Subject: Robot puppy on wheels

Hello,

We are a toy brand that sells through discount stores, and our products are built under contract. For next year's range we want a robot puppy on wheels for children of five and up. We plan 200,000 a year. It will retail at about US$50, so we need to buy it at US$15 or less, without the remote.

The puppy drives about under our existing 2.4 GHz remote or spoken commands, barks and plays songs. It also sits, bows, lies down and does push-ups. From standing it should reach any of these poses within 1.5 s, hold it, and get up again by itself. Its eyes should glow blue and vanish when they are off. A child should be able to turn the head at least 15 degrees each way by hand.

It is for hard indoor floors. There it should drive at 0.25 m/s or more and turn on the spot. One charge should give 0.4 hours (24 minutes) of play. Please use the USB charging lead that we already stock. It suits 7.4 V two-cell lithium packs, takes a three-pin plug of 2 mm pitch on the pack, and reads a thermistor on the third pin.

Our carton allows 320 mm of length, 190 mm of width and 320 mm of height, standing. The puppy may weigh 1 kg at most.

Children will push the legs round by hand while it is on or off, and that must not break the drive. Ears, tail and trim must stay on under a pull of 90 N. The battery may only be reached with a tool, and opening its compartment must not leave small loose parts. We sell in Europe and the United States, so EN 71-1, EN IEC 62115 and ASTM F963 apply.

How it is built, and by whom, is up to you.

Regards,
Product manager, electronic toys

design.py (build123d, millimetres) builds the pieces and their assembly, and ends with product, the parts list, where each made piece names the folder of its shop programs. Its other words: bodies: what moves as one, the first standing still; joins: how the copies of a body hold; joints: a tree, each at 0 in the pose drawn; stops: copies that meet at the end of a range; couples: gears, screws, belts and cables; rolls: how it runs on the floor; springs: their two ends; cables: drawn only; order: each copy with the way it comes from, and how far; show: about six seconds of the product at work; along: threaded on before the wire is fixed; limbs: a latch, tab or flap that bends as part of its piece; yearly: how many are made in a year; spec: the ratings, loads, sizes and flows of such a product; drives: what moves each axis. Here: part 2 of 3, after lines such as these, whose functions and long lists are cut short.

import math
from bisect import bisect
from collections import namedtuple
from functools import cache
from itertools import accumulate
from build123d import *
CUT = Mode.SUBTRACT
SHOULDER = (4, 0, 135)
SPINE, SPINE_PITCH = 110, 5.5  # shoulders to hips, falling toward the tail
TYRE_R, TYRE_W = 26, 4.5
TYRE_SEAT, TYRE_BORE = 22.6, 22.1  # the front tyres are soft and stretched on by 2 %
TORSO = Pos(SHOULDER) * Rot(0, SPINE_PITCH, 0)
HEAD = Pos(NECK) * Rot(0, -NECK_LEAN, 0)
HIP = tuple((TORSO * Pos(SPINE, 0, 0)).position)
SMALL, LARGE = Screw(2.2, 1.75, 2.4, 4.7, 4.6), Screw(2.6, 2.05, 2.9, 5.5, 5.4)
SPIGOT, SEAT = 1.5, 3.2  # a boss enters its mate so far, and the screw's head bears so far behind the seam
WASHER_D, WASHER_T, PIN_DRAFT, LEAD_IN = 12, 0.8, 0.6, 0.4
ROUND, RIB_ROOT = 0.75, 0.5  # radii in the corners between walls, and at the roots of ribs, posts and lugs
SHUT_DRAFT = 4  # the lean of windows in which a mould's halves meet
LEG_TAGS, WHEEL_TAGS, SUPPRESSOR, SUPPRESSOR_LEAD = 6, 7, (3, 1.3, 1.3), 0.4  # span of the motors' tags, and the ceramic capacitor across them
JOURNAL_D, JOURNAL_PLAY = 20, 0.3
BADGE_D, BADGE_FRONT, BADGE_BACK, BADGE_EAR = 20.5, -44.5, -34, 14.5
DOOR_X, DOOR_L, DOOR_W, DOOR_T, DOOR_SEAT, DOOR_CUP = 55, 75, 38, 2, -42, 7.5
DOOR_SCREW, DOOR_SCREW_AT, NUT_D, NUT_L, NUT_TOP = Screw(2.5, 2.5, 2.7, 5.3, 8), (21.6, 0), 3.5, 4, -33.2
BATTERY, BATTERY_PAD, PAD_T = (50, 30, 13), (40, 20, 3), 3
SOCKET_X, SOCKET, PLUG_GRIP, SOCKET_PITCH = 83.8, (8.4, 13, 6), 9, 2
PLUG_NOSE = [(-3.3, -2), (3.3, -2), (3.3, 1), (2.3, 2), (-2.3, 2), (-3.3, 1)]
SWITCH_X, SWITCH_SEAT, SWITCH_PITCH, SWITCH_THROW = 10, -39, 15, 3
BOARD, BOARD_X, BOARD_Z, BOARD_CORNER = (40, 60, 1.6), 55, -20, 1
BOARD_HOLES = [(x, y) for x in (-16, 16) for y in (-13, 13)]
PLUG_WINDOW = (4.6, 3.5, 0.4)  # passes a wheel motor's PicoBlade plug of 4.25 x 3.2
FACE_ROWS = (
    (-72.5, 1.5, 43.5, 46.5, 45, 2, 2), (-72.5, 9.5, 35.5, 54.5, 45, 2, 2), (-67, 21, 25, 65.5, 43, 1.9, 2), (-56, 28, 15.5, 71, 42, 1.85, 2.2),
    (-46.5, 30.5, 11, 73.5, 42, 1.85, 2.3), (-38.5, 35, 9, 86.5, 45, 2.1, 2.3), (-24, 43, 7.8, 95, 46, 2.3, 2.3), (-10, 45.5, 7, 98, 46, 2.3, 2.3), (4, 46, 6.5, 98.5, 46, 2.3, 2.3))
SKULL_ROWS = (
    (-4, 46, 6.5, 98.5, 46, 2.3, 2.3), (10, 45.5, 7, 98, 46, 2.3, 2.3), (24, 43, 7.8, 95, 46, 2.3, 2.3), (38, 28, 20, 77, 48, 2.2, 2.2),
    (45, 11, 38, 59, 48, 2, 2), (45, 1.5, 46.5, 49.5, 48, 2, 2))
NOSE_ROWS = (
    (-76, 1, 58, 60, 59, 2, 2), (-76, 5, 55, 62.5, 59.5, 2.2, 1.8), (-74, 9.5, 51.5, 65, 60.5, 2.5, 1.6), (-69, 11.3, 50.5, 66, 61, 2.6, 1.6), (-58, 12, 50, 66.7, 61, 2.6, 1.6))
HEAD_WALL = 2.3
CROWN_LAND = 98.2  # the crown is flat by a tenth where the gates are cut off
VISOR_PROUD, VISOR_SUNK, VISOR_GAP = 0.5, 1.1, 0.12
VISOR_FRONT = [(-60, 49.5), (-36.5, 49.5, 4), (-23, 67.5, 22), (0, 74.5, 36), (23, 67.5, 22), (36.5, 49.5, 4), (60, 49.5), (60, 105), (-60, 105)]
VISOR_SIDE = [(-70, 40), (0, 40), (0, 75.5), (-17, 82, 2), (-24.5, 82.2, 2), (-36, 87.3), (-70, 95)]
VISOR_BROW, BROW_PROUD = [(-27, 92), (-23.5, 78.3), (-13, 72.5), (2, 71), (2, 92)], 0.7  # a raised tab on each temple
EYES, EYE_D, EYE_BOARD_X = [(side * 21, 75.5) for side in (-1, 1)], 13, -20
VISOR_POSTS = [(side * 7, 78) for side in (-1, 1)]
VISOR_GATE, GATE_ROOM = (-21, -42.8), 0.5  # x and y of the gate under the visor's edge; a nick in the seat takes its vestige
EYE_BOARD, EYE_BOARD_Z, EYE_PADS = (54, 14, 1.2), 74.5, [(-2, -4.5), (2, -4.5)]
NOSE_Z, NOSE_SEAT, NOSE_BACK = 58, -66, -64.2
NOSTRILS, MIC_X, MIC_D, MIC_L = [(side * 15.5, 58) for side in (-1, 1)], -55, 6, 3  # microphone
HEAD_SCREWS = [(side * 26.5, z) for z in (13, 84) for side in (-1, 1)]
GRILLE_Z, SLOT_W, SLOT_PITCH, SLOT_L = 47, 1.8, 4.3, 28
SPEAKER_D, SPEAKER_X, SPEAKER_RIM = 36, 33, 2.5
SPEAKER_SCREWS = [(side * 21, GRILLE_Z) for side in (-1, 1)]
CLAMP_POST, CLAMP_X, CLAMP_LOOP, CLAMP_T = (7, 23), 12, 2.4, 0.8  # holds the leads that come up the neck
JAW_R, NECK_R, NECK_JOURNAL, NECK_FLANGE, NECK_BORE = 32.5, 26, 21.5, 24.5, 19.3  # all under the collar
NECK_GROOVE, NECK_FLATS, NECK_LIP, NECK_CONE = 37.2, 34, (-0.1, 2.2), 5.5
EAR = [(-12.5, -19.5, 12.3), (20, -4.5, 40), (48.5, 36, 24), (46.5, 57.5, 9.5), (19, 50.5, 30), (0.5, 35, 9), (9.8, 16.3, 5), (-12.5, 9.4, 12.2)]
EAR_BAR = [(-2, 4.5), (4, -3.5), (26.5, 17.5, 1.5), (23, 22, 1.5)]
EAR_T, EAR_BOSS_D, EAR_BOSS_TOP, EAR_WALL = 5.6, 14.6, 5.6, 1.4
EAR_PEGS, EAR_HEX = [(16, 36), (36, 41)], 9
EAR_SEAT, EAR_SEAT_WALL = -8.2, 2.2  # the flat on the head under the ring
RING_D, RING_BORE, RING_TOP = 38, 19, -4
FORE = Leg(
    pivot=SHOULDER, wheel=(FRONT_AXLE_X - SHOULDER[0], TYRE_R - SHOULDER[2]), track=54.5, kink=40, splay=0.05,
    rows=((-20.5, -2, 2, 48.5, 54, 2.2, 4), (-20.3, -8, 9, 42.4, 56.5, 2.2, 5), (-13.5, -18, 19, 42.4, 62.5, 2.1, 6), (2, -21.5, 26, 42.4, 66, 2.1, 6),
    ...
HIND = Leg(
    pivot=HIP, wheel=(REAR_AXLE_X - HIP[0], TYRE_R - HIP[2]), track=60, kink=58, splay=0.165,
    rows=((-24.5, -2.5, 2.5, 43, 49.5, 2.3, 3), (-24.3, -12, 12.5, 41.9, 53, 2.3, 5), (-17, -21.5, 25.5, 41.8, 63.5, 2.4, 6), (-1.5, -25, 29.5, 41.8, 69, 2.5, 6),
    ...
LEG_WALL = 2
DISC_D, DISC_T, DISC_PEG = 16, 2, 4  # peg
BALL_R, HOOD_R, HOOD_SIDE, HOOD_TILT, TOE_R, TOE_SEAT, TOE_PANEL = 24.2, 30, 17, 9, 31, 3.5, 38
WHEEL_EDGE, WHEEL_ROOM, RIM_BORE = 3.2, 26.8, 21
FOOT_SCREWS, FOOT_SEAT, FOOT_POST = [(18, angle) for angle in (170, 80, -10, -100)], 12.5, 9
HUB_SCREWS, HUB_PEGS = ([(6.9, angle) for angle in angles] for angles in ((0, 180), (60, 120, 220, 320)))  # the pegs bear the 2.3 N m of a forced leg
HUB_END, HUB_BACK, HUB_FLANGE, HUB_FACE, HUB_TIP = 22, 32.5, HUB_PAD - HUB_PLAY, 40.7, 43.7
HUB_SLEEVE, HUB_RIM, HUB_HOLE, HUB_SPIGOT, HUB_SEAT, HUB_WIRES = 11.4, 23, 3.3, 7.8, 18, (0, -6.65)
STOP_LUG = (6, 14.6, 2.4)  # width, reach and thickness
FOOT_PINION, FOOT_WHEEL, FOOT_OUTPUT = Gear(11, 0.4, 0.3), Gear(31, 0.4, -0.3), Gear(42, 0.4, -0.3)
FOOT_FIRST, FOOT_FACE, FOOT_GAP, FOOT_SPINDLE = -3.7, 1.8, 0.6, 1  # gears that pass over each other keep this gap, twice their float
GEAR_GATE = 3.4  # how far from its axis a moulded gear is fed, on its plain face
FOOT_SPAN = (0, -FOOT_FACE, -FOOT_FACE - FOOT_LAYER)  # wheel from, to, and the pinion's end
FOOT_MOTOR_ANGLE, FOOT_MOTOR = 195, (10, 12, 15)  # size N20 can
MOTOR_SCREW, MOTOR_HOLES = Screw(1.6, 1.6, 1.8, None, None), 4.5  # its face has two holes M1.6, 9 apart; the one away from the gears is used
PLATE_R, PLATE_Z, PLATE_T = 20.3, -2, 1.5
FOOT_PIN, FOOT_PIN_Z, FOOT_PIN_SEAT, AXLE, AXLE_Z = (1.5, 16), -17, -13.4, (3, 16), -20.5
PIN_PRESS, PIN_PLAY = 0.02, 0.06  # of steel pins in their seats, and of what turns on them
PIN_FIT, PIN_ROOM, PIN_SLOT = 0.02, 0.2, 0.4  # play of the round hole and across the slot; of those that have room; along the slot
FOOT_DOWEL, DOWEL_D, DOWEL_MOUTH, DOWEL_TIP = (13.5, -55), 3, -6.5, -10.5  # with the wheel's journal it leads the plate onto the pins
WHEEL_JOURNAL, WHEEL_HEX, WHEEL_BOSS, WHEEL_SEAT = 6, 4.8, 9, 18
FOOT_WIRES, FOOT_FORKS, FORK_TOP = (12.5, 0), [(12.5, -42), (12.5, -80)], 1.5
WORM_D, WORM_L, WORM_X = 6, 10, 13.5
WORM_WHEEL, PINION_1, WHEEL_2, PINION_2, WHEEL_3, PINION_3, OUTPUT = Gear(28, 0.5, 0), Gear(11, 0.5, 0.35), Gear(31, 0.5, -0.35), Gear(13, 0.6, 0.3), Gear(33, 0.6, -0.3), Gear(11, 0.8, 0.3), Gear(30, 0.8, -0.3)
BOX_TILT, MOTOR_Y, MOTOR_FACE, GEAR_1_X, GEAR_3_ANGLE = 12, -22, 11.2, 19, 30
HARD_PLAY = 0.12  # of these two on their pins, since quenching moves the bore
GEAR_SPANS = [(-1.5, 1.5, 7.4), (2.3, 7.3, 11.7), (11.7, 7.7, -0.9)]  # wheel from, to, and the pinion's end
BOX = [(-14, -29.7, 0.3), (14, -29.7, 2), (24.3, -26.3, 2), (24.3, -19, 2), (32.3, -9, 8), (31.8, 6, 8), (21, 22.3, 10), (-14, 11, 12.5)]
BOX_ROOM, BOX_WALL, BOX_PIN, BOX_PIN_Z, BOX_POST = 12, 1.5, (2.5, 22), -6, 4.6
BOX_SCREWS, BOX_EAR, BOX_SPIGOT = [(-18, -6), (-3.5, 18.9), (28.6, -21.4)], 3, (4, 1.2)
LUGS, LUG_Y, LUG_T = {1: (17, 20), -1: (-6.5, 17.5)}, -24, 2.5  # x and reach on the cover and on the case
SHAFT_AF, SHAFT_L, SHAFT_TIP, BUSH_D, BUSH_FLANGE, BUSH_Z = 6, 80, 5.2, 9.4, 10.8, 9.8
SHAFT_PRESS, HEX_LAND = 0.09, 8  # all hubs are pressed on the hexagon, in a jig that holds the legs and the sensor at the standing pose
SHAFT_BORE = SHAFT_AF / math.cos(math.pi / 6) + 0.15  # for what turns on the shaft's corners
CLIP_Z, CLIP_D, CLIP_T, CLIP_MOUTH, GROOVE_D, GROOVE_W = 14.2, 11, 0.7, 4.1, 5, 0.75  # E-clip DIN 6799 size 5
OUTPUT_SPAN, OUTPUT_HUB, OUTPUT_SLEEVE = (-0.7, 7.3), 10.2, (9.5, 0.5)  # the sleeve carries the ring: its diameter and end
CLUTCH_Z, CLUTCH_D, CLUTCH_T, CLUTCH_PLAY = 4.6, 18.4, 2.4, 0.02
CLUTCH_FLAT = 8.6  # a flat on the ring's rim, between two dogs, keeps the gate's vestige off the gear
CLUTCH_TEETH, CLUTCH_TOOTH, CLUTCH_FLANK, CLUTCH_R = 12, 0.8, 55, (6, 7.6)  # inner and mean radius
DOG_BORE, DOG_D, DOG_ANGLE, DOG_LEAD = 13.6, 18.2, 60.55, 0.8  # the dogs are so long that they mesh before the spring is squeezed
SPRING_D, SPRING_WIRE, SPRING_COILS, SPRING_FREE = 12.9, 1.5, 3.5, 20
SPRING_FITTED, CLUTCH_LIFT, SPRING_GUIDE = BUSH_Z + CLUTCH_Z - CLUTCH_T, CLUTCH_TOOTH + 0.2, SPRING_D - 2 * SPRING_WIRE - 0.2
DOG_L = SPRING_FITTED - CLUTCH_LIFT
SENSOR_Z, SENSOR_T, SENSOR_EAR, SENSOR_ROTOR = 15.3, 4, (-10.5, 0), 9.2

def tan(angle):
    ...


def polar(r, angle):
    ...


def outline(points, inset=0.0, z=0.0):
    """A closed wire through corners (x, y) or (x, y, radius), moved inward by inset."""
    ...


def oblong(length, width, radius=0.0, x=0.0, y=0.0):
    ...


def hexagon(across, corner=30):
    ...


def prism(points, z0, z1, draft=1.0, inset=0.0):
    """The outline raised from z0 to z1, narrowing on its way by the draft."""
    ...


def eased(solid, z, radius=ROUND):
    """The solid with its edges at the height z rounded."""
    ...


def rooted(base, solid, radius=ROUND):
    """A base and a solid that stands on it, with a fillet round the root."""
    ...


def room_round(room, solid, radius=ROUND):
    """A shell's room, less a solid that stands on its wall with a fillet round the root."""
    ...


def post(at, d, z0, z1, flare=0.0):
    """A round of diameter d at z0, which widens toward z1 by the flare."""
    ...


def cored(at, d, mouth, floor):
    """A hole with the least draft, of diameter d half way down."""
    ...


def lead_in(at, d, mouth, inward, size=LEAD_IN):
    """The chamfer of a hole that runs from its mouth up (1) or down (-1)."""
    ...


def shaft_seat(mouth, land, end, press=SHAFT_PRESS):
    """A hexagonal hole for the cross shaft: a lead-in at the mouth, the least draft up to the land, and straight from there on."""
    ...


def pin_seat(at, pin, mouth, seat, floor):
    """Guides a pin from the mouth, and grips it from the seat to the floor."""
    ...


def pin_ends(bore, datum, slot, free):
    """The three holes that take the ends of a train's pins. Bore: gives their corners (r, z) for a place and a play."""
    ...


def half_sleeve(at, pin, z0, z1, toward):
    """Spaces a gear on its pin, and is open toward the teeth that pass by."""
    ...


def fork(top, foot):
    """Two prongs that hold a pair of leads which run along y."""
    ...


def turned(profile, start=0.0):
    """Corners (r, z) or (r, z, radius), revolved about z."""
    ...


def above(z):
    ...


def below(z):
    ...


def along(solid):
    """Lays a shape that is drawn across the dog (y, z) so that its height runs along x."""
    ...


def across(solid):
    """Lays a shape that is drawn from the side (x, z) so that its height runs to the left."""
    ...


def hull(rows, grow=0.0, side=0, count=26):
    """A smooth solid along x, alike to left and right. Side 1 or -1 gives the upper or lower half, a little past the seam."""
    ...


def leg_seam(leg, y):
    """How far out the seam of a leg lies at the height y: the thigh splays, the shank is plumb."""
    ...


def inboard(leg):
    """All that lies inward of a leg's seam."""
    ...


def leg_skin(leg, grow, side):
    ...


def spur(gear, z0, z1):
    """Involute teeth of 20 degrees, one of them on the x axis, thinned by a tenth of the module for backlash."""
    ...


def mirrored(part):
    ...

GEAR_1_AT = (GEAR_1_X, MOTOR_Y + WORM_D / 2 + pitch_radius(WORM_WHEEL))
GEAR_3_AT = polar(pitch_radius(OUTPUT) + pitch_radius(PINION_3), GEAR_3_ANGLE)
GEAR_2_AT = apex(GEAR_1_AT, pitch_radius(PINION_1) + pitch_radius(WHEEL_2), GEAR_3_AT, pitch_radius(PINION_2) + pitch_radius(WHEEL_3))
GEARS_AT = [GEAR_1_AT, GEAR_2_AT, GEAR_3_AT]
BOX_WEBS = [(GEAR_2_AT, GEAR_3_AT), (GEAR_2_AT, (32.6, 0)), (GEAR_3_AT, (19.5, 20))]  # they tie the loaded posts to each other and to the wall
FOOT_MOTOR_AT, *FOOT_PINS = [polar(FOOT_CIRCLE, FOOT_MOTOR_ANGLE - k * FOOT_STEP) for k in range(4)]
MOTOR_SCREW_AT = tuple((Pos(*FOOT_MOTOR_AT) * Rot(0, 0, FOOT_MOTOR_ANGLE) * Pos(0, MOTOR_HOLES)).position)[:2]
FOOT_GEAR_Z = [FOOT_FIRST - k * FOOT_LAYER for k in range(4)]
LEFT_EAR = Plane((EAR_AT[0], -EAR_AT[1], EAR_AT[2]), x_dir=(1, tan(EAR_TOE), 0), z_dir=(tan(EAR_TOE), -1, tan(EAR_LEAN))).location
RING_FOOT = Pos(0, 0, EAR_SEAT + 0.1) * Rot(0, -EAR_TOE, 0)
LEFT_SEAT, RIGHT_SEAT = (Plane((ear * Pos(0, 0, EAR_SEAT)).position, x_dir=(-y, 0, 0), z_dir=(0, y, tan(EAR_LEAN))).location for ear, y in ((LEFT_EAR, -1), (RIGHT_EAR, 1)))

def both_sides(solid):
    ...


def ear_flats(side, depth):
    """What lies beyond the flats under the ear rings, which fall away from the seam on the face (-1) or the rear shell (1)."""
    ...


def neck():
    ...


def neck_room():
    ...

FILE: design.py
def head_openings():
    """The neck's and the ears' sockets, and the sound hole in the crown: half of each lies in either shell."""
    r, flat = (NECK_GROOVE + 0.3) / 2, NECK_FLATS / 2 + 0.1
    width = lambda x: flat + (math.sqrt(r ** 2 - flat ** 2) - x) * tan(SHUT_DRAFT)  # the flats key the neck at their ends, and open toward the seam
    flats = [(-NECK_R, -width(NECK_R)), (0, -width(0)), (NECK_R, -width(NECK_R)), (NECK_R, width(NECK_R)), (0, width(0)), (-NECK_R, width(NECK_R))]
    return [post((0, 0), 2 * r, -3, 4) & prism(flats, -3, 4, 0), *both_sides(LEFT_SEAT * prism(hexagon(EAR_HEX + 0.2), 1, -4, 0)), post((0, 0), 2.5, 90, 105)]


def visor_field(inset):
    """The room within the visor's edge."""
    field = along(prism(VISOR_FRONT, -70, 2, 0, inset)) & across(prism(VISOR_SIDE, -55, 55, 0, inset))
    return field.cut(*both_sides(LEFT_EAR * post((0, 0), RING_D + 0.2 + 2 * inset, 10, -25)))


def face_openings():
    """For the visor's posts, and the slots beside the nose."""
    return [*(along(post(at, SMALL.boss + 0.8, -55, -34)) for at in VISOR_POSTS), *(along(prism(oblong(1.3, 4.2, 0.6, *at), -59, -75, -PIN_DRAFT)) for at in NOSTRILS)]


def make_face_shell():
    eye_tubes = [along(post(at, EYE_D + 2.8, EYE_BOARD_X, -55, 0.7)) for at in EYES]
    bosses = [*(along(post(at, SMALL.boss, 5, -40, 0.7)) for at in HEAD_SCREWS), *eye_tubes,
              along(post((0, NOSE_Z), SMALL.boss + 2.8, NOSE_SEAT + 2, -75, 1)), along(post(NOSTRILS[0], MIC_D + 2.6, MIC_X + MIC_L, -72, 1))]
    marks = [prism(oblong(0.9, 28, 0, 0, 37), -60, -80, 0), prism(oblong(1.8, 3.6, 0.8, 0, 92.3), -15, -40, 0)]  # mouth and forehead
    nick = along(prism(oblong(4, 2 * GATE_ROOM, 0, VISOR_GATE[1] - 0.8, VISOR_FRONT[0][1]), VISOR_GATE[0] + 2.4, VISOR_GATE[0] - 10, -PIN_DRAFT))
    with BuildPart() as shell:
        add([hull(FACE_ROWS), neck()])
        add((visor_field(0) + nick) - hull(FACE_ROWS, -VISOR_SUNK), mode=CUT)
        add([along(mark) - hull(FACE_ROWS, -0.6) for mark in marks], mode=CUT)
        add([(hull(FACE_ROWS, -HEAD_WALL) + neck_room()).cut(*bosses, *ear_flats(-1, EAR_SEAT_WALL)), *ear_flats(-1, 0), along(above(0)), above(CROWN_LAND)], mode=CUT)
        add([along(post(at, SMALL.boss - 0.6, -1, SPIGOT)) for at in HEAD_SCREWS])
        add([*head_openings(), *(along(cored(at, SMALL.pilot, 3, -6.5)) for at in HEAD_SCREWS),
             *(along(post(at, EYE_D, EYE_BOARD_X + 1, -60, 0.7)) for at in EYES), *face_openings(),
             along(post((0, NOSE_Z), SMALL.boss + 0.2, NOSE_SEAT, -80)), along(post((0, NOSE_Z), SMALL.clear, -60, -70)),
             along(post(NOSTRILS[0], MIC_D + 0.1, MIC_X + MIC_L + 1, MIC_X)), along(cored(NOSTRILS[0], MIC_D - 1, MIC_X + 1, -60.5))], mode=CUT)
    return shell.part


def grille_slots():
    bracket = [(7.7, -6), (10.7, -8.6), (11.8, -7.4), (9.3, -5.2), (9.3, 5.2), (11.8, 7.4), (10.7, 8.6), (7.7, 6)]
    slots = [oblong(SLOT_W, SLOT_L + 1.5 * (k == 0), 0.85, k * SLOT_PITCH, GRILLE_Z) for k in (-1, 0, 1)]
    slots += [[(side * y, GRILLE_Z + z) for y, z in bracket] for side in (-1, 1)]
    return [along(prism(slot, 38, 48, 0)) for slot in slots]


def make_rear_head_shell():
    band = [(-30, 15.5), (30, 15.5), (37, 46, 90), (30, 84, 30), (19, 92.5), (-19, 92.5), (-30, 84, 30), (-37, 46, 90)]
    field = [(-17.3, 14), (17.3, 14), (17.3, 64.5, 14), (-17.3, 64.5, 14)]
    seat = along(post((0, GRILLE_Z), SPEAKER_D + 3, SPEAKER_X - 2, 50, 1) - post((0, GRILLE_Z), SPEAKER_D - 3, 20, 50, -1))
    bosses = [*(along(post(at, SMALL.well + 2.4, -5, 40, 0.7)) for at in HEAD_SCREWS),
              *(along(post(at, SMALL.boss, SPEAKER_X - SPEAKER_RIM, 45, 1)) for at in SPEAKER_SCREWS), along(post(CLAMP_POST, SMALL.boss - 0.4, CLAMP_X, 45, 0.6))]
    with BuildPart() as shell:
        add(hull(SKULL_ROWS, count=18))
        add(hull(SKULL_ROWS, 0.7, count=18) & (along(prism(band, 1, 50, 1)) - along(prism(field, 10, 52, -1))))
        add(Rot(0, 0, 180) * neck())
        add([(room_round(hull(SKULL_ROWS, -HEAD_WALL + 0.2, count=18), seat) + Rot(0, 0, 180) * neck_room()).cut(*bosses, *ear_flats(1, EAR_SEAT_WALL)), *ear_flats(1, 0), along(below(0)), above(CROWN_LAND)], mode=CUT)
        add([*head_openings(), *grille_slots(), along(post((0, GRILLE_Z), SPEAKER_D + 0.3, 25, SPEAKER_X)),
             *(along(post(at, SMALL.well, SEAT, 45, 0.7)) for at in HEAD_SCREWS), *(along(post(at, SMALL.boss - 0.4, -1, SPIGOT)) for at in HEAD_SCREWS),
             *(along(post(at, SMALL.clear, 0, 5)) for at in HEAD_SCREWS), *(along(cored(at, SMALL.pilot, 28, SPEAKER_X + 3.8)) for at in SPEAKER_SCREWS),
             along(cored(CLAMP_POST, SMALL.pilot, CLAMP_X - 1, CLAMP_X + 8))], mode=CUT)
    return shell.part


def visor_blank(proud):
    return hull(FACE_ROWS, proud) + (hull(FACE_ROWS, proud + BROW_PROUD) & across(prism(VISOR_BROW, -56, 56, 0)))


def make_visor(proud=VISOR_PROUD):
    inside = hull(FACE_ROWS, -VISOR_SUNK + 0.05)
    with BuildPart() as visor:
        add(visor_blank(proud) & visor_field(VISOR_GAP))
        add(inside.cut(*(along(post(at, SMALL.boss - 0.2, EYE_BOARD_X, -55, 0.6)) for at in VISOR_POSTS)), mode=CUT)  # posts
        add([along(cored(at, SMALL.pilot, EYE_BOARD_X + 0.5, EYE_BOARD_X - 12)) for at in VISOR_POSTS], mode=CUT)
    return visor.part


def make_nose():
    with BuildPart() as nose:
        add(hull(NOSE_ROWS, count=14))
        add(hull(NOSE_ROWS, -1.6, count=14), mode=CUT)
        add([hull(FACE_ROWS, 0.05), along(above(NOSE_BACK))], mode=CUT)
        add(along(post((0, NOSE_Z), SMALL.boss - 0.2, NOSE_SEAT, -74.8, 0.5)))
        add(along(cored((0, NOSE_Z), SMALL.pilot, NOSE_SEAT + 1, NOSE_SEAT - 7.5)), mode=CUT)
    return nose.part


def make_ear_ring():
    r = RING_D / 2
    with BuildPart() as ring:
        add(turned([(RING_BORE / 2, RING_TOP), (r - 0.3, RING_TOP, 5), (r, -14), (r - 1.5, -14), (r - 1.7, RING_TOP - 1.3, 3.6), (RING_BORE / 2, RING_TOP - 1.3)], 20))
        add(RING_FOOT * below(0), mode=CUT)
    return ring.part


def ear_boss(inset, z0, z1):
    return [post((0, 0), EAR_BOSS_D - 2 * inset, z0, z1, -4), prism(EAR_BAR, z0, z1 - 0.2, 4, inset)]


@cache
def make_left_ear():
    half = EAR_T / 2
    with BuildPart() as ear:
        add([prism(EAR, -half, half - 0.8, 3), prism(EAR, half - 0.8, half, 40, (EAR_T - 0.8) * tan(3)), *ear_boss(0, 0, EAR_BOSS_TOP)])
        add([eased(prism(EAR, -half - 1, half - EAR_WALL, 2, EAR_WALL + 0.1), half - EAR_WALL), *ear_boss(EAR_WALL, 0, EAR_BOSS_TOP - EAR_WALL)], mode=CUT)
        add([post(at, 3, -1, 5) for at in EAR_PEGS], mode=CUT)
    return ear.part


@cache
def make_left_ear_plate():
    half = EAR_T / 2
    with BuildPart() as plate:
        add(prism(EAR, half, half + 1.3, 35, 1.7))
        add([post((0, 0), EAR_BOSS_D + 0.1, 0, 6), prism(EAR_BAR, 0, 6, 0, -0.05)], mode=CUT)
        add([post(at, 2.95, half + 0.5, -half + 1) for at in EAR_PEGS])
    return plate.part


@cache
def make_left_ear_liner():
    """Drawn on the head's flat, along its peg."""
    half, ear = EAR_T / 2, LEFT_SEAT.inverse() * LEFT_EAR
    with BuildPart() as liner:
        add(ear * prism(EAR, -half, RING_TOP, 30, 0.4))
        add(ear * (prism(EAR, -half - 0.2, -half + 1.2, 7, EAR_WALL + 0.2) - prism(EAR, -half, 0, -7, EAR_WALL + 1.55)))  # lip
        add([ear * post((0, 0), RING_BORE - 0.2, RING_TOP + 0.2, RING_TOP - 1.1, -7), prism(hexagon(EAR_HEX + 0.1), RING_TOP - EAR_SEAT, -EAR_SEAT_WALL - 0.2, PIN_DRAFT)])
        add(cored((0, 0), SMALL.pilot, -3, 4), mode=CUT)
    return liner.part


def make_right_ear():
    return mirrored(make_left_ear())


def make_right_ear_plate():
    return mirrored(make_left_ear_plate())


def make_right_ear_liner():
    return mirrored(make_left_ear_liner())


# ---------------------------------------------------------------- Legs
def dome(r):
    return Solid.make_sphere(r, Plane((0, 0, 0), x_dir=(*polar(1, -60), 0), z_dir=(0, 0, 1)), angle1=-6)


def sector(start, end):
    return [(0, 0), *(polar(60, start + (end - start) * k / 3) for k in range(4))]


def hood_side(leg, drop):
    """What lies beyond the slanted side of a wheel's hood."""
    return Pos(0, 0, HOOD_SIDE - drop) * Rot(0, 0, sum(leg.hood) / 2 + 15) * Rot(0, -HOOD_TILT, 0) * above(0)


def at_foot(leg, side, solid):
    """Moves a shape that rises from the tyre's middle plane to a leg's foot, on the outer or inner side."""
    return Pos(*leg.wheel, leg.track) * (solid if side > 0 else solid.mirror(Plane.XY))


def leg_screws(leg):
    """Where the screws that close a leg lie, and the seam's height at each."""
    return [(at, leg_seam(leg, at[1])) for at in leg.screws]


def leg_half(leg, side, additions, room, holes):
    """A leg's outer (1) or inner (-1) half: its skin with armour plates, disc seat and wheel hood, hollowed and cut at the seam."""
    skins = {grow: leg_skin(leg, grow, side) for grow in {0, *(grow for grow, _ in leg.plates[side])}}
    start, end = (38, 78)[::side]
    ring_d, top = leg.ring[0], leg.ring[1 if side > 0 else 2]
    seam = leg_seam(leg, leg.disc[1])
    hood = (dome(HOOD_R) & prism(sector(*leg.hood), -4, 32)) - hood_side(leg, 0)
    toe = dome(HOOD_R + 0.5) & prism(sector(leg.hood[1] - TOE_PANEL, leg.hood[1] - 1), -3.5, 9)
    with BuildPart() as half:
        add(skins[0])
        for grow in sorted(skins)[1:]:
            add([skins[grow] & prism(points, start, end) for proud, points in leg.plates[side] if proud == grow])
        add(at_foot(leg, side, Solid.make_sphere(HOOD_R - 1, Plane((0, 0, 0), x_dir=(0, -1, 0), z_dir=(0, 0, 1)))), mode=CUT)
        add([post(leg.disc, ring_d, top, seam - side * 3, 3), at_foot(leg, side, hood + toe), at_foot(leg, side, post(polar(TOE_R, leg.toe), SMALL.boss + 0.2, 6 if side > 0 else TOE_SEAT, -2, 1)), *additions])
        add(room, mode=CUT)
        add(inboard(leg), mode=CUT if side > 0 else Mode.INTERSECT)
        add([post(leg.disc, DISC_D + 1.2, top - side * (DISC_T + 0.2), top + side * 3, 12), post(leg.disc, DISC_PEG, top, top - side * (DISC_T + 4.5)), *holes], mode=CUT)
    return half.part


def leg_room(leg, side, foot_room, bosses):
    ring_d, top = leg.ring[0], leg.ring[1 if side > 0 else 2]
    seam = leg_seam(leg, leg.disc[1])
    floor = top - side * (DISC_T + 1.9)
    hollow = leg_skin(leg, -LEG_WALL, side) - post(leg.disc, ring_d + 0.6, floor, top + side * 3, 10)
    hollow = hollow.fuse(post(leg.disc, ring_d - 4, floor, seam - side * 4, 2), at_foot(leg, side, foot_room))
    return hollow.cut(post(leg.disc, DISC_PEG + 2.6, top - side * (DISC_T + 5.7), top + side * 3, 1), *bosses)


def outer_leg(leg):
    foot_room = (dome(HOOD_R - LEG_WALL) - hood_side(leg, LEG_WALL)) + dome(BALL_R + 0.7)
    bosses = [post(at, SMALL.boss, seam - 4, 80, 0.7) for at, seam in leg_screws(leg)]
    notches, backing = ([prism(oblong(10, high, 0, way * (x + 5), y), z - wall, 80, -1, -wall) for way, x, y, high, z in leg.notches] for wall in (0, 1.3))
    with BuildPart() as half:
        add(leg_half(leg, 1, [], leg_room(leg, 1, foot_room, bosses + backing), notches))
        add([post(at, SMALL.boss - 0.6, seam + 1, seam - SPIGOT) for at, seam in leg_screws(leg)])
        add([*(cored(at, SMALL.pilot, seam - 3, seam + 6) for at, seam in leg_screws(leg)), at_foot(leg, 1, cored(polar(TOE_R, leg.toe), SMALL.pilot, -1, 5))], mode=CUT)
    return half.part

def inner_leg(leg):
    foot = lambda solid: at_foot(leg, -1, solid)
    foot_room = ((dome(HOOD_R - LEG_WALL) & prism(sector(*leg.hood), -4, 32, 1, LEG_WALL - 0.2)) - hood_side(leg, LEG_WALL)) + dome(BALL_R - LEG_WALL + 0.1)
    wells, dowel = [polar(*at) for at in FOOT_SCREWS], polar(*FOOT_DOWEL)
    bosses = [*(post(at, SMALL.well + 2.4, seam + 4, 35, 0.7) for at, seam in leg_screws(leg)),
              *(foot(turned([(0, FOOT_POST), (2.75, FOOT_POST), (2.8, FOOT_SEAT - 1.8), (3.5, FOOT_SEAT - 1.2), (3.7, 25), (0, 25)]).moved(Pos(*at))) for at in wells),
              *(foot(post(at, FOOT_PIN[0] + 2.4, -FOOT_PIN_SEAT, 25, 0.6)) for at in FOOT_PINS),
              *(foot(half_sleeve(at, FOOT_PIN[0], 0.1 - FOOT_SPAN[2] - z, 0.5 - FOOT_PIN_SEAT, (0, 0))) for at, z in zip(FOOT_PINS, FOOT_GEAR_Z)),
              foot(post(dowel, DOWEL_D + 2.4, -DOWEL_MOUTH, 25, 0.6)), foot(post((0, 0), AXLE[0] + 2.8, 13.2, 25, 1)),
              *(Pos(*at) * prong for at in leg.forks for prong in fork(leg_seam(leg, at[1]) - 0.5, 42))]
    toe = polar(TOE_R, leg.toe)
    holes = [foot(post((0, 0), 2 * WHEEL_ROOM, -1, WHEEL_EDGE + 0.5)), foot(post(toe, SMALL.well - 0.2, TOE_SEAT, 20, 1)), foot(cored(toe, SMALL.clear, 5, -1)),
             *(foot(post(at, SMALL.well, FOOT_SEAT, 30, 1)) for at in wells), *(foot(cored(at, SMALL.clear, 14, FOOT_POST - 1)) for at in wells),
             *(foot(pin_seat(at, FOOT_PIN[0], 5, -FOOT_PIN_SEAT, -FOOT_PIN_Z)) for at in FOOT_PINS),
             foot(post((0, 0), AXLE[0] + PIN_PLAY, 12, 0.25 - AXLE_Z)), foot(lead_in((0, 0), AXLE[0] + PIN_PLAY, 13.2, 1)),
             foot(cored(dowel, DOWEL_D + PIN_ROOM, -DOWEL_MOUTH - 1, 15)), foot(lead_in(dowel, DOWEL_D + PIN_ROOM + 0.1, -DOWEL_MOUTH, 1, 0.3)),
             *(post(at, SMALL.well, seam - SEAT, 35, 0.7) for at, seam in leg_screws(leg)), *(post(at, SMALL.clear, seam, seam - 5) for at, seam in leg_screws(leg)),
             *(post(at, SMALL.boss - 0.4, seam + 2, seam - SPIGOT) for at, seam in leg_screws(leg)),
             post((0, 0), HUB_SEAT, HUB_TIP, HUB_TIP + 2, 5), post((0, 0), HUB_SPIGOT + 0.2, 38, HUB_TIP + 0.5), *(post(polar(*at), SMALL.clear, 38, HUB_TIP + 0.5) for at in HUB_SCREWS),
             prism(oblong(*PLUG_WINDOW, *HUB_WIRES), 38, HUB_TIP + 0.5, 0)]
    pegs = [Pos(*polar(*at), HUB_FACE) * turned([(0, 0.5), (HUB_HOLE / 2, 0.5), (HUB_HOLE / 2, LEAD_IN - 3), (HUB_HOLE / 2 - LEAD_IN, -3), (0, -3)]) for at in HUB_PEGS]
    additions = [foot(dome(BALL_R)), post((0, 0), HUB_SEAT + 1.5, HUB_FACE, HUB_TIP - 0.2, 25), *pegs]
    return leg_half(leg, -1, additions, leg_room(leg, -1, foot_room, bosses), holes)


@cache
def make_left_foreleg_outer():
    return outer_leg(FORE)


@cache
def make_left_foreleg_inner():
    return inner_leg(FORE)


@cache
def make_left_hind_leg_outer():
    return outer_leg(HIND)


@cache
def make_left_hind_leg_inner():
    return inner_leg(HIND)


def make_right_foreleg_outer():
    return mirrored(make_left_foreleg_outer())


def make_right_foreleg_inner():
    return mirrored(make_left_foreleg_inner())


def make_right_hind_leg_outer():
    return mirrored(make_left_hind_leg_outer())


def make_right_hind_leg_inner():
    return mirrored(make_left_hind_leg_inner())


def make_joint_disc():
    with BuildPart() as disc:
        add(turned([(0, 0), (DISC_D / 2, 0), (DISC_D / 2 - 0.1, DISC_T, 0.5), (0, DISC_T)]))
        with BuildSketch(Plane.XY.offset(DISC_T)):
            Rectangle(7.5, 2)
        extrude(amount=-0.7, taper=10, mode=CUT)
        add(turned([(0, 0.5), (DISC_PEG / 2 - 0.025, 0.5), (DISC_PEG / 2 - 0.025, -3.4), (DISC_PEG / 2 - 0.4, -4), (0.8, -4), (0.8, -0.2), (0, -0.2)]))
    return disc.part


def hub_window():
    return prism(oblong(*PLUG_WINDOW, *HUB_WIRES), HUB_FACE + 0.5, HUB_END - 1, -PIN_DRAFT)


def make_leg_hub():
    """Pressed onto the cross shaft, down to its floor; it bears on 11 mm of the hexagon."""
    r, rim, sleeve, spigot = JOURNAL_D / 2, HUB_RIM / 2, HUB_SLEEVE / 2, HUB_SPIGOT / 2
    width, reach, thick = STOP_LUG
    with BuildPart() as hub:
        add(turned([(0, HUB_END), (sleeve - 0.15, HUB_END), (sleeve, HUB_BACK), (rim, HUB_BACK), (rim - 0.05, HUB_FLANGE), (r, HUB_FLANGE), (r - 0.05, HUB_FACE),
                    (spigot, HUB_FACE), (spigot, HUB_TIP - LEAD_IN), (spigot - LEAD_IN, HUB_TIP), (0, HUB_TIP)], 100))
        add(prism(oblong(width, reach - r, 0, 0, -(reach + r) / 2), HUB_BACK, HUB_BACK + thick, 0))
        add([*shaft_seat(HUB_END, SHAFT_L / 2 - HEX_LAND, SHAFT_L / 2), post((0, 0), SHAFT_AF - 2, HUB_BACK, HUB_TIP + 1), hub_window()], mode=CUT)
        add([post(polar(*at), HUB_HOLE + 0.04, HUB_FACE + 0.1, HUB_BACK + 1.4, -PIN_DRAFT) for at in HUB_PEGS], mode=CUT)
        add([cored(polar(*at), SMALL.pilot, HUB_FACE + 0.5, HUB_FACE - 7) for at in HUB_SCREWS], mode=CUT)
    return hub.part


# ---------------------------------------------------------------- Wheels
def make_wheel():
    seat, inner = TYRE_W / 2, BALL_R - 1.8
    with BuildPart() as wheel:
        with BuildSketch(Plane.XZ):
            with BuildLine():
                rim = Polyline((math.sqrt(inner ** 2 - 8.2 ** 2), 8.2), (RIM_BORE + 0.05, -WHEEL_EDGE), (TYRE_SEAT - 0.4, -WHEEL_EDGE), (TYRE_SEAT - 0.05, -seat - 0.2), (TYRE_SEAT, seat), (math.sqrt(BALL_R ** 2 - seat ** 2), seat))
                RadiusArc(rim @ 1, (0, BALL_R), -BALL_R)
                Line((0, BALL_R), (0, inner))
                RadiusArc((0, inner), rim @ 0, inner)
            make_face()
        revolve(axis=Axis.Z)
        add(post((0, 0), WHEEL_HEX + 3.4, WHEEL_BOSS, inner + 0.6, 0.7))
        add([prism(hexagon(WHEEL_HEX + 0.05), WHEEL_BOSS - 1, WHEEL_SEAT, PIN_DRAFT), post((0, 0), WHEEL_HEX + 1.6, WHEEL_BOSS - 0.2, WHEEL_BOSS + 0.8, -45)], mode=CUT)
        add([post((0, 0), SMALL.well, WHEEL_SEAT + 2, BALL_R + 1, 1), post((0, 0), SMALL.clear, WHEEL_SEAT - 1, BALL_R)], mode=CUT)
    return wheel.part


def tyre_ring(bore, draft):
    """Bore: the radius at the wheel's shoulder."""
    half = TYRE_W / 2
    with BuildPart() as tyre:
        with BuildSketch(Plane.XZ) as section:
            Polygon((bore - TYRE_W * tan(draft), -half), (TYRE_R, -half), (TYRE_R, half), (bore, half), align=None)
            fillet(section.vertices().group_by(Axis.X)[-1], 0.9)
        revolve(axis=Axis.Z)
    return tyre.part


def make_front_tyre():
    return tyre_ring(TYRE_BORE, 0)


def make_rear_tyre():
    """It carries no torque, and is shut in between the wheel's shoulder and the leg."""
    return tyre_ring(TYRE_SEAT - 0.045, PIN_DRAFT)


def make_idler_hub():
    r, shoulder, gear = WHEEL_JOURNAL / 2, PLATE_Z - PLATE_T - 0.2, FOOT_GEAR_Z[3]
    with BuildPart() as hub:
        add(turned([(0, -13), (r + 0.6, -13), (r + 0.75, gear), (r + 0.65, shoulder), (r, shoulder), (r - 0.12, WHEEL_BOSS - 0.2), (0, WHEEL_BOSS - 0.2)]))
        add(prism(hexagon(WHEEL_HEX), WHEEL_BOSS - 1, WHEEL_SEAT, PIN_DRAFT) & post((0, 0), WHEEL_HEX - 0.6, WHEEL_SEAT, WHEEL_BOSS - 2, 30))
        add([post((0, 0), AXLE[0] - 0.08, -14, AXLE_Z + AXLE[1]), cored((0, 0), AXLE[0] - 0.8, -6, 1.5), cored((0, 0), SMALL.pilot, WHEEL_SEAT + 0.5, 3)], mode=CUT)
    return hub.part


def make_drive_hub():
    with BuildPart() as hub:
        add(make_idler_hub())
        add(spur(FOOT_OUTPUT, FOOT_GEAR_Z[3], FOOT_GEAR_Z[3] - FOOT_FACE - 0.2) - post((0, 0), AXLE[0] + 1, 0, -20))
    return hub.part


def cluster(wheel, pinion, span, pin, play=PIN_PLAY):
    with BuildPart() as gear:
        add([spur(wheel, span[0], span[1]), spur(pinion, span[1], span[2])])
        add([post((0, 0), pin + play, -20, 20), *(lead_in((0, 0), pin + play, end, inward, LEAD_IN / 2) for end, inward in ((min(span), 1), (max(span), -1)))], mode=CUT)
    return gear.part


def make_foot_gear():
    return cluster(FOOT_WHEEL, FOOT_PINION, FOOT_SPAN, FOOT_PIN[0])


def make_foot_pinion():
    with BuildPart() as pinion:
        add(spur(FOOT_PINION, 0, -FOOT_FACE - 0.3))
        Hole((FOOT_SPINDLE - 0.05) / 2)
    return pinion.part


def can(flats, d, z0, z1, flare=0.0):
    """A motor's can: round, with two flats that face along x."""
    return post((0, 0), d, z0, z1, flare) & prism(oblong(flats, 2 * d), z0, z1, -flare)


@cache
def make_left_foot_plate():
    back, bore, pin = PLATE_Z - PLATE_T, WHEEL_JOURNAL + 0.1, FOOT_PIN[0] / 2
    seat = lambda _, play: [(pin + 0.31, FOOT_PIN_Z), (pin + 0.21, back + 0.1), (pin + play / 2, back + 0.4), (pin + play / 2, FOOT_PIN_Z + FOOT_PIN[1] + 0.5)]
    motor = Pos(*FOOT_MOTOR_AT) * Rot(0, 0, FOOT_MOTOR_ANGLE)
    dowel = turned([(0, back + 0.5), (DOWEL_D / 2 + 0.08, back + 0.5), (DOWEL_D / 2, DOWEL_TIP + 0.8), (DOWEL_D / 2 - 0.5, DOWEL_TIP), (0, DOWEL_TIP)])
    with BuildPart() as plate:
        with BuildSketch(Plane.XY.offset(back)):
            Circle(PLATE_R + 0.1)
        extrude(amount=PLATE_T)
        add([rooted(plate.part, wall) for wall in (post((0, 0), WHEEL_JOURNAL + 2.8, back, WHEEL_BOSS - 0.6, -0.6), motor * prism(oblong(FOOT_MOTOR[0] + 2.8, FOOT_MOTOR[1] + 2.8, 4), back, 5))])
        add([*(post(polar(*at), SMALL.boss - 0.3, -FOOT_POST, back + 0.5, 0.6) for at in FOOT_SCREWS), Pos(*polar(*FOOT_DOWEL)) * dowel,
             *(post(at, FOOT_PIN[0] + 2, PLATE_Z - 0.5, 0.6, -2) for at in FOOT_PINS),
             *(Rot(0, 0, angle) * Pos(r, 0) * prong for r, angle in FOOT_FORKS for prong in fork(FORK_TOP, PLATE_Z - 0.5))])
        add(post(FOOT_PINS[0], 2 * GEAR_GATE + 1.6, FOOT_GEAR_Z[0] + GATE_ROOM + 0.1, back - 0.1, 30), mode=CUT)  # a dish clears the vestige of the first gear's gate
        add([post(FOOT_PINS[0], FOOT_PIN[0] + 2, FOOT_GEAR_Z[0] + 0.1, PLATE_Z), *(half_sleeve(FOOT_PINS[k], FOOT_PIN[0] + 0.4, FOOT_GEAR_Z[k] + 0.1, back + 0.5, FOOT_PINS[k - 1]) for k in (1, 2))])
        add(pin_ends(seat, FOOT_PINS[2], FOOT_PINS[0], FOOT_PINS[1]), mode=CUT)
        add([post((0, 0), bore, back, WHEEL_BOSS, -0.55), lead_in((0, 0), bore, back, 1, 0.3), motor * can(FOOT_MOTOR[0] + 0.15, FOOT_MOTOR[1] + 0.15, PLATE_Z, 8, 0.55),
             post(FOOT_MOTOR_AT, 4.05, back - 1, 0), post(MOTOR_SCREW_AT, MOTOR_SCREW.clear, back - 1, 0), Rot(0, 0, 90) * prism(oblong(*PLUG_WINDOW, 0, -FOOT_WIRES[0]), back - 1, 0, 0),
             *(cored(polar(*at), SMALL.pilot, -FOOT_POST - 1, PLATE_Z - 1) for at in FOOT_SCREWS)], mode=CUT)
    return plate.part


def make_right_foot_plate():
    return mirrored(make_left_foot_plate())


# ---------------------------------------------------------------- Leg gearbox
def motor_seats():
    """For the bosses at both ends of a size 130 motor: half of each lies in either half of the case."""
    axis = Plane((0, MOTOR_Y, 0), x_dir=(0, 0, 1), z_dir=(1, 0, 0))
    return [axis * post((0, 0), 10.2, -17, -13), axis * post((0, 0), 6.15, MOTOR_FACE - 1, MOTOR_FACE + 2)]


def web(a, b, z0, z1):
    length = math.dist(a, b)
    return Pos(*a) * Rot(0, 0, math.degrees(math.atan2(b[1] - a[1], b[0] - a[0]))) * prism(oblong(length, 1.1, 0, length / 2), z0, z1, -PIN_DRAFT)


def cover_seat(at, play):
    """Corners of the hole for a pin's end: a lead-in, the least draft, and a straight land."""
    r, mouth, land = (BOX_PIN[0] + play) / 2, max(GEAR_SPANS[GEARS_AT.index(at)]) + 0.15, BOX_ROOM + 1
    wide = r + (land - mouth) * tan(PIN_DRAFT)
    return [(wide + LEAD_IN + 0.05, mouth - 0.05), (wide, mouth + LEAD_IN), (r, land), (r, BOX_PIN_Z + BOX_PIN[1] + 0.3)]


def case_half(side):
    """The half of the case on the sensor's side (1) or the spring's (-1)."""
    top, pin, pin_top, (spigot, high) = side * (BOX_ROOM + BOX_WALL), BOX_PIN[0], BOX_PIN_Z + BOX_PIN[1], BOX_SPIGOT
    ends = [(max if side > 0 else min)(span) + side * 0.15 for span in GEAR_SPANS]
    u, reach = LUGS[side]
    floor, tilt = side * BOX_ROOM, Rot(0, 0, -BOX_TILT)
    lug = prism(oblong(8, LUG_T, 0, u, LUG_Y + LUG_T / 2), floor - side, side * (reach + 3), PIN_DRAFT, -0.065)
    slot = across(post((u, side * reach), SMALL.clear, -LUG_Y + 1, -LUG_Y - 4)) + prism(oblong(SMALL.clear, 5, 0, u, LUG_Y + LUG_T / 2), side * reach, side * 25, 0)
    posts = [post(at, BOX_POST, z, top - side, 0.9) for at, z in zip(GEARS_AT, ends)]
    ribs, pads = (posts[:1], posts[1:]) if side > 0 else ([*posts, *(web(a, b, -2.2, top + 1) for a, b in BOX_WEBS)], [])
    ribs.append(prism(oblong(1.3, 14, 0, MOTOR_FACE + 0.75, MOTOR_Y - 1.3), 0, top - side, -0.5))
    with BuildPart() as case:
        add(rooted(eased(prism(BOX, 0, top, 0.7, -BOX_WALL), top, BOX_WALL), tilt * lug, RIB_ROOT))
        add([post(at, 6.6, 0, BOX_EAR if side > 0 else -8, -1) for at in BOX_SCREWS])
        room = eased(prism(BOX, 0, floor, 0.7), floor) & eased(prism(BOX, 0, floor, 0, -5).cut(*ribs), floor, RIB_ROOT)
        add([room.cut(*pads) if pads else room, tilt * slot], mode=CUT)
        if side > 0:
            add([post(SENSOR_EAR, SMALL.boss, SENSOR_Z + SENSOR_T - 1, top - 1, 1), *(post(at, pin + 3, top - 1, pin_top + 1.3, -3) for at in GEARS_AT)])
            add([cored(SENSOR_EAR, SMALL.pilot, 20, BOX_ROOM - 1), *(post(at, SMALL.clear, -1, 4) for at in BOX_SCREWS), *(post(at, spigot + PIN_ROOM, 0, high + 0.1, -10) for at in BOX_SCREWS)], mode=CUT)
            add(pin_ends(cover_seat, GEAR_3_AT, GEAR_2_AT, GEAR_1_AT), mode=CUT)
        else:
            add([*(post(at, spigot, 0, high, -10) for at in BOX_SCREWS), posts[1] & above(0)])  # the second gear's post rises past the seam
            add([*(cored(at, SMALL.pilot, 2, -6.7) for at in BOX_SCREWS), *(pin_seat(at, pin, z + 0.1, BOX_PIN_Z + 3.4, BOX_PIN_Z) for at, z in zip(GEARS_AT, ends))], mode=CUT)
            add([lead_in(at, pin + PIN_PLAY + 0.1, z, -1, 0.25) for at, z in zip(GEARS_AT, ends)], mode=CUT)
        add([post((0, 0), BUSH_D + 0.2, 0, side * 20), lead_in((0, 0), BUSH_D + 0.2, side * BOX_ROOM, side, 0.2), *motor_seats()], mode=CUT)
    return case.part


def make_gear_case():
    return case_half(-1)


def make_gear_cover():
    return case_half(1)


def make_worm_wheel():
    return cluster(WORM_WHEEL, PINION_1, GEAR_SPANS[0], BOX_PIN[0])


def make_second_gear():
    return cluster(WHEEL_2, PINION_2, GEAR_SPANS[1], BOX_PIN[0], HARD_PLAY)


def make_third_gear():
    return cluster(WHEEL_3, PINION_3, GEAR_SPANS[2], BOX_PIN[0], HARD_PLAY)


def clutch_teeth(play):
    """Ramps that hang from the output gear's web. They widen with the radius, so that they bear along their whole length as they lift."""
    inner, mean = CLUTCH_R
    depth = CLUTCH_TOOTH + play

    def section(r):
        flank = lambda down: (math.pi * mean / CLUTCH_TEETH / 2 + (CLUTCH_TOOTH / 2 - down) * tan(CLUTCH_FLANK)) * r / mean + play
        return outline([(-flank(-0.1), CLUTCH_Z + 0.1), (-flank(depth), CLUTCH_Z - depth), (flank(depth), CLUTCH_Z - depth), (flank(-0.1), CLUTCH_Z + 0.1)], z=r)

    tooth = along(Solid.make_loft([section(inner - 10 * play), section(CLUTCH_D / 2 + 0.4)], ruled=True))
    return [Rot(0, 0, 360 * (k + 0.5) / CLUTCH_TEETH) * tooth for k in range(CLUTCH_TEETH)]


def make_output_gear():
    (z0, z1), (sleeve, end) = OUTPUT_SPAN, OUTPUT_SLEEVE
    with BuildPart() as gear:
        add(spur(OUTPUT, z0, z1))
        add(post((0, 0), CLUTCH_D + 0.4, CLUTCH_Z, z0 - 1, 1), mode=CUT)
        add([post((0, 0), OUTPUT_HUB, BUSH_Z, z1 - 1, 1), post((0, 0), sleeve, CLUTCH_Z + 0.5, end, -PIN_DRAFT), *clutch_teeth(0)])
        add([cored((0, 0), SHAFT_BORE + 0.05, BUSH_Z + 0.5, z0 - 0.5), lead_in((0, 0), SHAFT_BORE, end, 1, 0.3)], mode=CUT)
    return gear.part


def dogs(z0, z1):
    """Three jaws round the spring, which rise from z0 and end in a lead-in."""
    ring = post((0, 0), DOG_D, z0, z1, -PIN_DRAFT) - post((0, 0), DOG_BORE, z0, z1, PIN_DRAFT)
    neck, inset = z1 - math.copysign(DOG_LEAD, z1 - z0), (abs(z1 - z0) - DOG_LEAD) * tan(PIN_DRAFT)
    jaws = [sector(k - DOG_ANGLE / 2, k + DOG_ANGLE / 2) for k in (30, 150, 270)]
    return [ring & Solid.make_loft([outline(jaw, 0, z0), outline(jaw, inset, neck), outline(jaw, inset + 0.6, z1)], ruled=True) for jaw in jaws]


def make_clutch_ring():
    back, bore = CLUTCH_Z - CLUTCH_T, OUTPUT_SLEEVE[0] + 0.2
    with BuildPart() as ring:
        with BuildSketch(Plane.XY.offset(CLUTCH_Z)):
            Circle(CLUTCH_D / 2)
        extrude(amount=-CLUTCH_T, taper=1)
        add(dogs(back, back - DOG_L + 0.2))
        add([*clutch_teeth(CLUTCH_PLAY), post((0, 0), bore, CLUTCH_Z + 1, back - 2), lead_in((0, 0), bore, CLUTCH_Z, -1, 0.3)], mode=CUT)
        add(prism(oblong(CLUTCH_D, 2, 0, 0, CLUTCH_FLAT + 1), CLUTCH_Z, back - 1, -1), mode=CUT)
    return ring.part


def bush(flange):
    """A journal for the gear case, pressed on the shaft and backed by an E-clip."""
    inner = BOX_ROOM - 0.2
    return turned([(0, BUSH_Z), (flange / 2, BUSH_Z), (flange / 2, inner), (BUSH_D / 2, inner), (BUSH_D / 2, CLIP_Z - 0.3), (BUSH_D / 2 - 0.3, CLIP_Z), (0, CLIP_Z)])


def make_clutch_hub():
    end = 0.3 - OUTPUT_SLEEVE[1]
    with BuildPart() as hub:
        add([bush(CLUTCH_D), post((0, 0), SPRING_GUIDE, BUSH_Z, end, -PIN_DRAFT), *dogs(BUSH_Z, BUSH_Z - DOG_L)])
        add(shaft_seat(end, CLIP_Z - HEX_LAND, 20), mode=CUT)
    return hub.part


def make_shaft_bush():
    """It is pressed on against the spring, and holds it while the clip goes in."""
    with BuildPart() as part:
        add(bush(BUSH_FLANGE))
        add(shaft_seat(BUSH_Z, BUSH_Z, 20), mode=CUT)
    return part.part


def make_cross_shaft():
    end, seat = SHAFT_L / 2, CLIP_Z + CLIP_T
    with BuildPart() as shaft:
        with BuildSketch():
            RegularPolygon(SHAFT_AF / 2, 6, major_radius=False)
        extrude(amount=end, both=True)
        add(turned([(0, -end), (SHAFT_TIP / 2, -end), (SHAFT_TIP / 2 + 1, 1 - end), (SHAFT_TIP / 2 + 1, end - 1), (SHAFT_TIP / 2, end), (0, end)], 15), mode=Mode.INTERSECT)
        with BuildSketch(*(Plane.XY.offset(side * (seat - GROOVE_W / 2)) for side in (-1, 1))):
            Circle(SHAFT_AF)
            Circle(GROOVE_D / 2, mode=CUT)
        extrude(amount=GROOVE_W / 2, both=True, mode=CUT)
    return shaft.part


def make_clutch_spring():
    with BuildPart() as spring:
        with BuildSketch():
            Circle(SPRING_D / 2)
            Circle(SPRING_D / 2 - SPRING_WIRE, mode=CUT)
        extrude(amount=SPRING_FITTED)
    return spring.part


# ---------------------------------------------------------------- Boards
def make_main_board():
    with BuildPart() as board:
        with BuildSketch():
            RectangleRounded(*BOARD[:2], BOARD_CORNER)
            with Locations(BOARD_HOLES):
                Circle(SMALL.clear / 2, mode=CUT)
        extrude(amount=BOARD[2])
    return board.part


def make_eye_board():
    with BuildPart() as board:
        with BuildSketch():
            RectangleRounded(*EYE_BOARD[:2], BOARD_CORNER)
            with Locations([(y, z - EYE_BOARD_Z) for y, z in VISOR_POSTS]):
                Circle(SMALL.clear / 2, mode=CUT)
        extrude(amount=EYE_BOARD[2])
    return board.part


# ---------------------------------------------------------------- Bought parts
def make_screw(screw, length):
    r, head, high = screw.d / 2, 0.95 * screw.d, 0.83 * screw.d
    tip, point = (0.2 * r, 0.8 * screw.d) if screw.pilot < screw.d else (0.76 * r, 0.12 * screw.d)  # a tapping screw is pointed, a machine screw chamfered
    with BuildPart() as part:
        add(turned([(0, -length), (tip, -length), (r, point - length), (r, 0), (head, 0), (head, 0.58 * high), (0.67 * head, high), (0, high)]))
        add([prism(oblong(*size), high + 0.1, high - 0.8, 8) for size in ((screw.d, 0.5), (0.5, screw.d))], mode=CUT)
    return part.part


def make_pin(d, length):
    with BuildPart() as pin:
        Cylinder(d / 2, length, align=(Align.CENTER, Align.CENTER, Align.MIN))
        chamfer(pin.edges().filter_by(GeomType.CIRCLE), d / 10)
    return pin.part


def make_clip():
    with BuildPart() as clip:
        with BuildSketch():
            Circle(CLIP_D / 2)
            Circle(GROOVE_D / 2, mode=CUT)
            with Locations((CLIP_D / 2, 0)):
                Rectangle(CLIP_D, CLIP_MOUTH, mode=CUT)
        extrude(amount=CLIP_T)
    return clip.part


def make_washer(d, bore, thickness):
    with BuildPart() as washer:
        add(post((0, 0), d, 0, thickness))
        Hole(bore / 2)
    return washer.part


def make_nut():
    """A heat-set insert, drawn at its hole's size without the knurl"""
    with BuildPart() as nut:
        add(post((0, 0), NUT_D, 0, -NUT_L))
        Hole(DOOR_SCREW.d / 2)
    return nut.part


def suppressor(span, end):
    """A capacitor on a motor's end, whose leads reach along x to tags that stand so far apart."""
    length, width, high = SUPPRESSOR
    lead = end - (high - SUPPRESSOR_LEAD) / 2
    return prism(oblong(length, width, 0.3), end, end - high, 0) + prism(oblong(span, SUPPRESSOR_LEAD), lead, lead - SUPPRESSOR_LEAD, 0)


def make_leg_motor():
    with BuildPart() as motor:
        add([Rot(0, 0, 90) * can(15, 20, -25, 0), post((0, 0), 6, 0, 1.6), post((0, 0), 10, -25, -27)])
        add([*(prism(oblong(0.4, 1.6, 0, side * LEG_TAGS / 2), -27, -29, 0) for side in (-1, 1)), suppressor(LEG_TAGS, -27)])
        add(post((0, 0), 2.05, 2, -24), mode=CUT)
    return motor.part


def make_wheel_motor():
    flats, d, length = FOOT_MOTOR
    with BuildPart() as motor:
        add([can(flats, d, -length, 0), post((0, 0), 4, 0, 0.8)])
        add([*(prism(oblong(1.4, 0.3, 0, 0, side * WHEEL_TAGS / 2), -length, -length - 1.3, 0) for side in (-1, 1)), Rot(0, 0, 90) * suppressor(WHEEL_TAGS, -length)])
        add([post((0, 0), FOOT_SPINDLE + 0.05, 2, 1 - length), *(post((0, y), MOTOR_SCREW.d, 1, -2.2) for y in (-MOTOR_HOLES, MOTOR_HOLES))], mode=CUT)
    return motor.part


def make_spindle(d, z0, z1):
    with BuildPart() as spindle:
        add(post((0, 0), d, z0, z1))
    return spindle.part


def make_worm():
    module = WORM_WHEEL.module
    lead, r = math.pi * module, WORM_D / 2
    width = lambda depth: lead / 4 + 0.025 + depth * tan(20)
    low, high = -1.25 * module, module + 0.1
    gap = Face(Wire.make_polygon([(r + low, 0, -width(low)), (r + high, 0, -width(high)), (r + high, 0, width(high)), (r + low, 0, width(low))]))
    groove = Solid.sweep(gap, Wire([Edge.make_helix(lead, lead, r)]), is_frenet=True)
    with BuildPart() as worm:
        add(post((0, 0), WORM_D + 2 * module, 0, WORM_L))
        for turn in range(-1, math.ceil(WORM_L / lead) + 1):
            add(Pos(0, 0, turn * lead) * groove, mode=CUT)
        add(post((0, 0), 1.98, -1, WORM_L + 1), mode=CUT)
    return worm.part


def make_sensor():
    with BuildPart() as sensor:
        add([prism(oblong(14, 14, 3), 0, SENSOR_T, 0), prism(oblong(8, 5, 2, SENSOR_EAR[0] + 1.5), SENSOR_T - 1, SENSOR_T, 0)])
        add([prism(oblong(3, 1, 0, 8, y), 1.8, 2.2, 0) for y in (-2.5, 0, 2.5)])
        add([post((0, 0), SENSOR_ROTOR + 0.1, -1, 5), post(SENSOR_EAR, SMALL.clear, 0, 5)], mode=CUT)
    return sensor.part


def make_sensor_rotor():
    with BuildPart() as rotor:
        add(post((0, 0), SENSOR_ROTOR, 0.2, SENSOR_T))
        add(shaft_seat(0.2, 0.2, 5, 0.02), mode=CUT)
    return rotor.part


def make_battery():
    with BuildPart() as battery:
        Box(*BATTERY)
        fillet(battery.edges().filter_by(Axis.X), 2.5)
        fillet(battery.faces().filter_by(Axis.X).edges(), 1)
    return battery.part


def make_battery_socket():
    """Its mouth is at z = 0, and its leads leave at the top."""
    width, length, thick = SOCKET
    with BuildPart() as socket:
        add(prism(oblong(width, thick, 0.5), 0, length, 0))
        add(prism(PLUG_NOSE, -1, 7.5, 0, 0.02), mode=CUT)
    return socket.part


def make_battery_plug():
    width, _, thick = SOCKET
    with BuildPart() as plug:
        add([prism(PLUG_NOSE, 0, 7, 0), prism(oblong(width, thick, 0.5), 0, -PLUG_GRIP, 0)])
        add([across(post((side * width / 2, z), 1, -thick, thick)) for side in (-1, 1) for z in (-2.5, -4.5, -6.5)], mode=CUT)  # finger grip
    return plug.part

def make_switch():
    with BuildPart() as switch:
        add([prism(oblong(5.6, 19.5), 0, 0.5, 0), prism(oblong(5.6, 10.4), 0, 5, 0), *(prism(oblong(1, 0.4, 0, 0, y), 5, 6.5, 0) for y in (-3, 0, 3))])
        add([prism(oblong(3.1, 3 + SWITCH_THROW), -1, 1, 0), prism(oblong(4.5, 9), 0.5, 2.5, 0), *(post((0, side * SWITCH_PITCH / 2), SMALL.clear, -1, 1) for side in (-1, 1))], mode=CUT)
    return switch.part


def make_switch_knob():
    with BuildPart() as knob:
        add([prism(oblong(3, 3), 1, -5, 0), prism(oblong(4.4, 5.6), 0.5, 2.5, 0)])
    return knob.part


def make_speaker():
    r = SPEAKER_D / 2
    with BuildPart() as speaker:
        add(turned([(0, 1.5), (r - 2.5, 0.5), (r - 2, 0), (r, 0), (r, SPEAKER_RIM), (r - 3, SPEAKER_RIM), (8.5, 2.5), (8.5, 6.5), (0, 6.5)]))
        add([prism(oblong(2, 3, 0, x, -12), 2, 3, 0) for x in (-3, 3)])
    return speaker.part


def make_microphone():
    with BuildPart() as microphone:
        add([post((0, 0), MIC_D, 0, MIC_L), *(post((x, 0), 0.8, MIC_L, MIC_L + 1) for x in (-1.2, 1.2))])
    return microphone.part


def make_cable_clamp():
    reach = CLAMP_POST[0]
    loop = (-reach, -CLAMP_T - CLAMP_LOOP / 2)
    with BuildPart() as clamp:
        add([prism(oblong(reach + 3, 5, 0, (3 - reach) / 2), 0, -2 * CLAMP_T, 0), across(post(loop, CLAMP_LOOP + 2 * CLAMP_T - 0.1, -2.5, 2.5))])
        add([across(post(loop, CLAMP_LOOP, -3, 3)), post((0, 0), SMALL.clear, 1, -3)], mode=CUT)
    return clamp.part


def make_led():
    with BuildPart() as led:
        add([turned([(0, 0), (1.9, 0), (1.9, 1), (1.5, 1), (1.5, 5.2, 1.4), (0, 5.2)]), *(prism(oblong(0.5, 0.5, 0, x), 0, -4, 0) for x in (-1.25, 1.25))])
    return led.part


# ---------------------------------------------------------------- Places
SIDEWAYS, ABOUT, FLIP = Plane.XZ.location, Rot(0, 0, 180), Rot(180, 0, 0)
BACKWARD = Plane.YZ.location  # z toward the tail
BOXES = [TORSO * place * SIDEWAYS * Rot(0, 0, BOX_TILT) for place in (Pos(0, 0, 0), Pos(SPINE, 0, 0) * ABOUT)]
SHAFTS = [Pos(SHOULDER) * SIDEWAYS, Pos(HIP) * ABOUT * SIDEWAYS]
MOTORS = [box * Plane((MOTOR_FACE, MOTOR_Y, 0), x_dir=(0, 0, 1), z_dir=(1, 0, 0)).location for box in BOXES]
Limb = namedtuple("Limb", "leg hand place")  # hand: 1 on the left, -1 on the right, where x is mirrored
LIMBS = [Limb(leg, hand, Pos(leg.pivot) * Rot(0, 0, 90 - 90 * hand) * SIDEWAYS) for leg in (FORE, HIND) for hand in (1, -1)]
EYE_BOARD_AT = HEAD * Plane((EYE_BOARD_X + EYE_BOARD[2], 0, EYE_BOARD_Z), x_dir=(0, -1, 0), z_dir=(-1, 0, 0)).location
SPEAKER_AT = HEAD * BACKWARD * Pos(0, GRILLE_Z, SPEAKER_X) * Rot(0, 180, 0)
MIC_AT = HEAD * BACKWARD * Pos(*NOSTRILS[0], MIC_X)
CLAMP_AT = HEAD * BACKWARD * Pos(*CLAMP_POST, CLAMP_X)
BADGE_AT = TORSO * BACKWARD * Pos(0, 0, BADGE_BACK) * Rot(0, 180, 0)
SWITCH_AT = TORSO * Pos(SWITCH_X, 0, SWITCH_SEAT)
SOCKET_AT = TORSO * Pos(SOCKET_X, (PLUG_GRIP - SOCKET[1]) / 2, DOOR_SEAT + SOCKET[2] / 2) * Rot(-90, 0, 0)
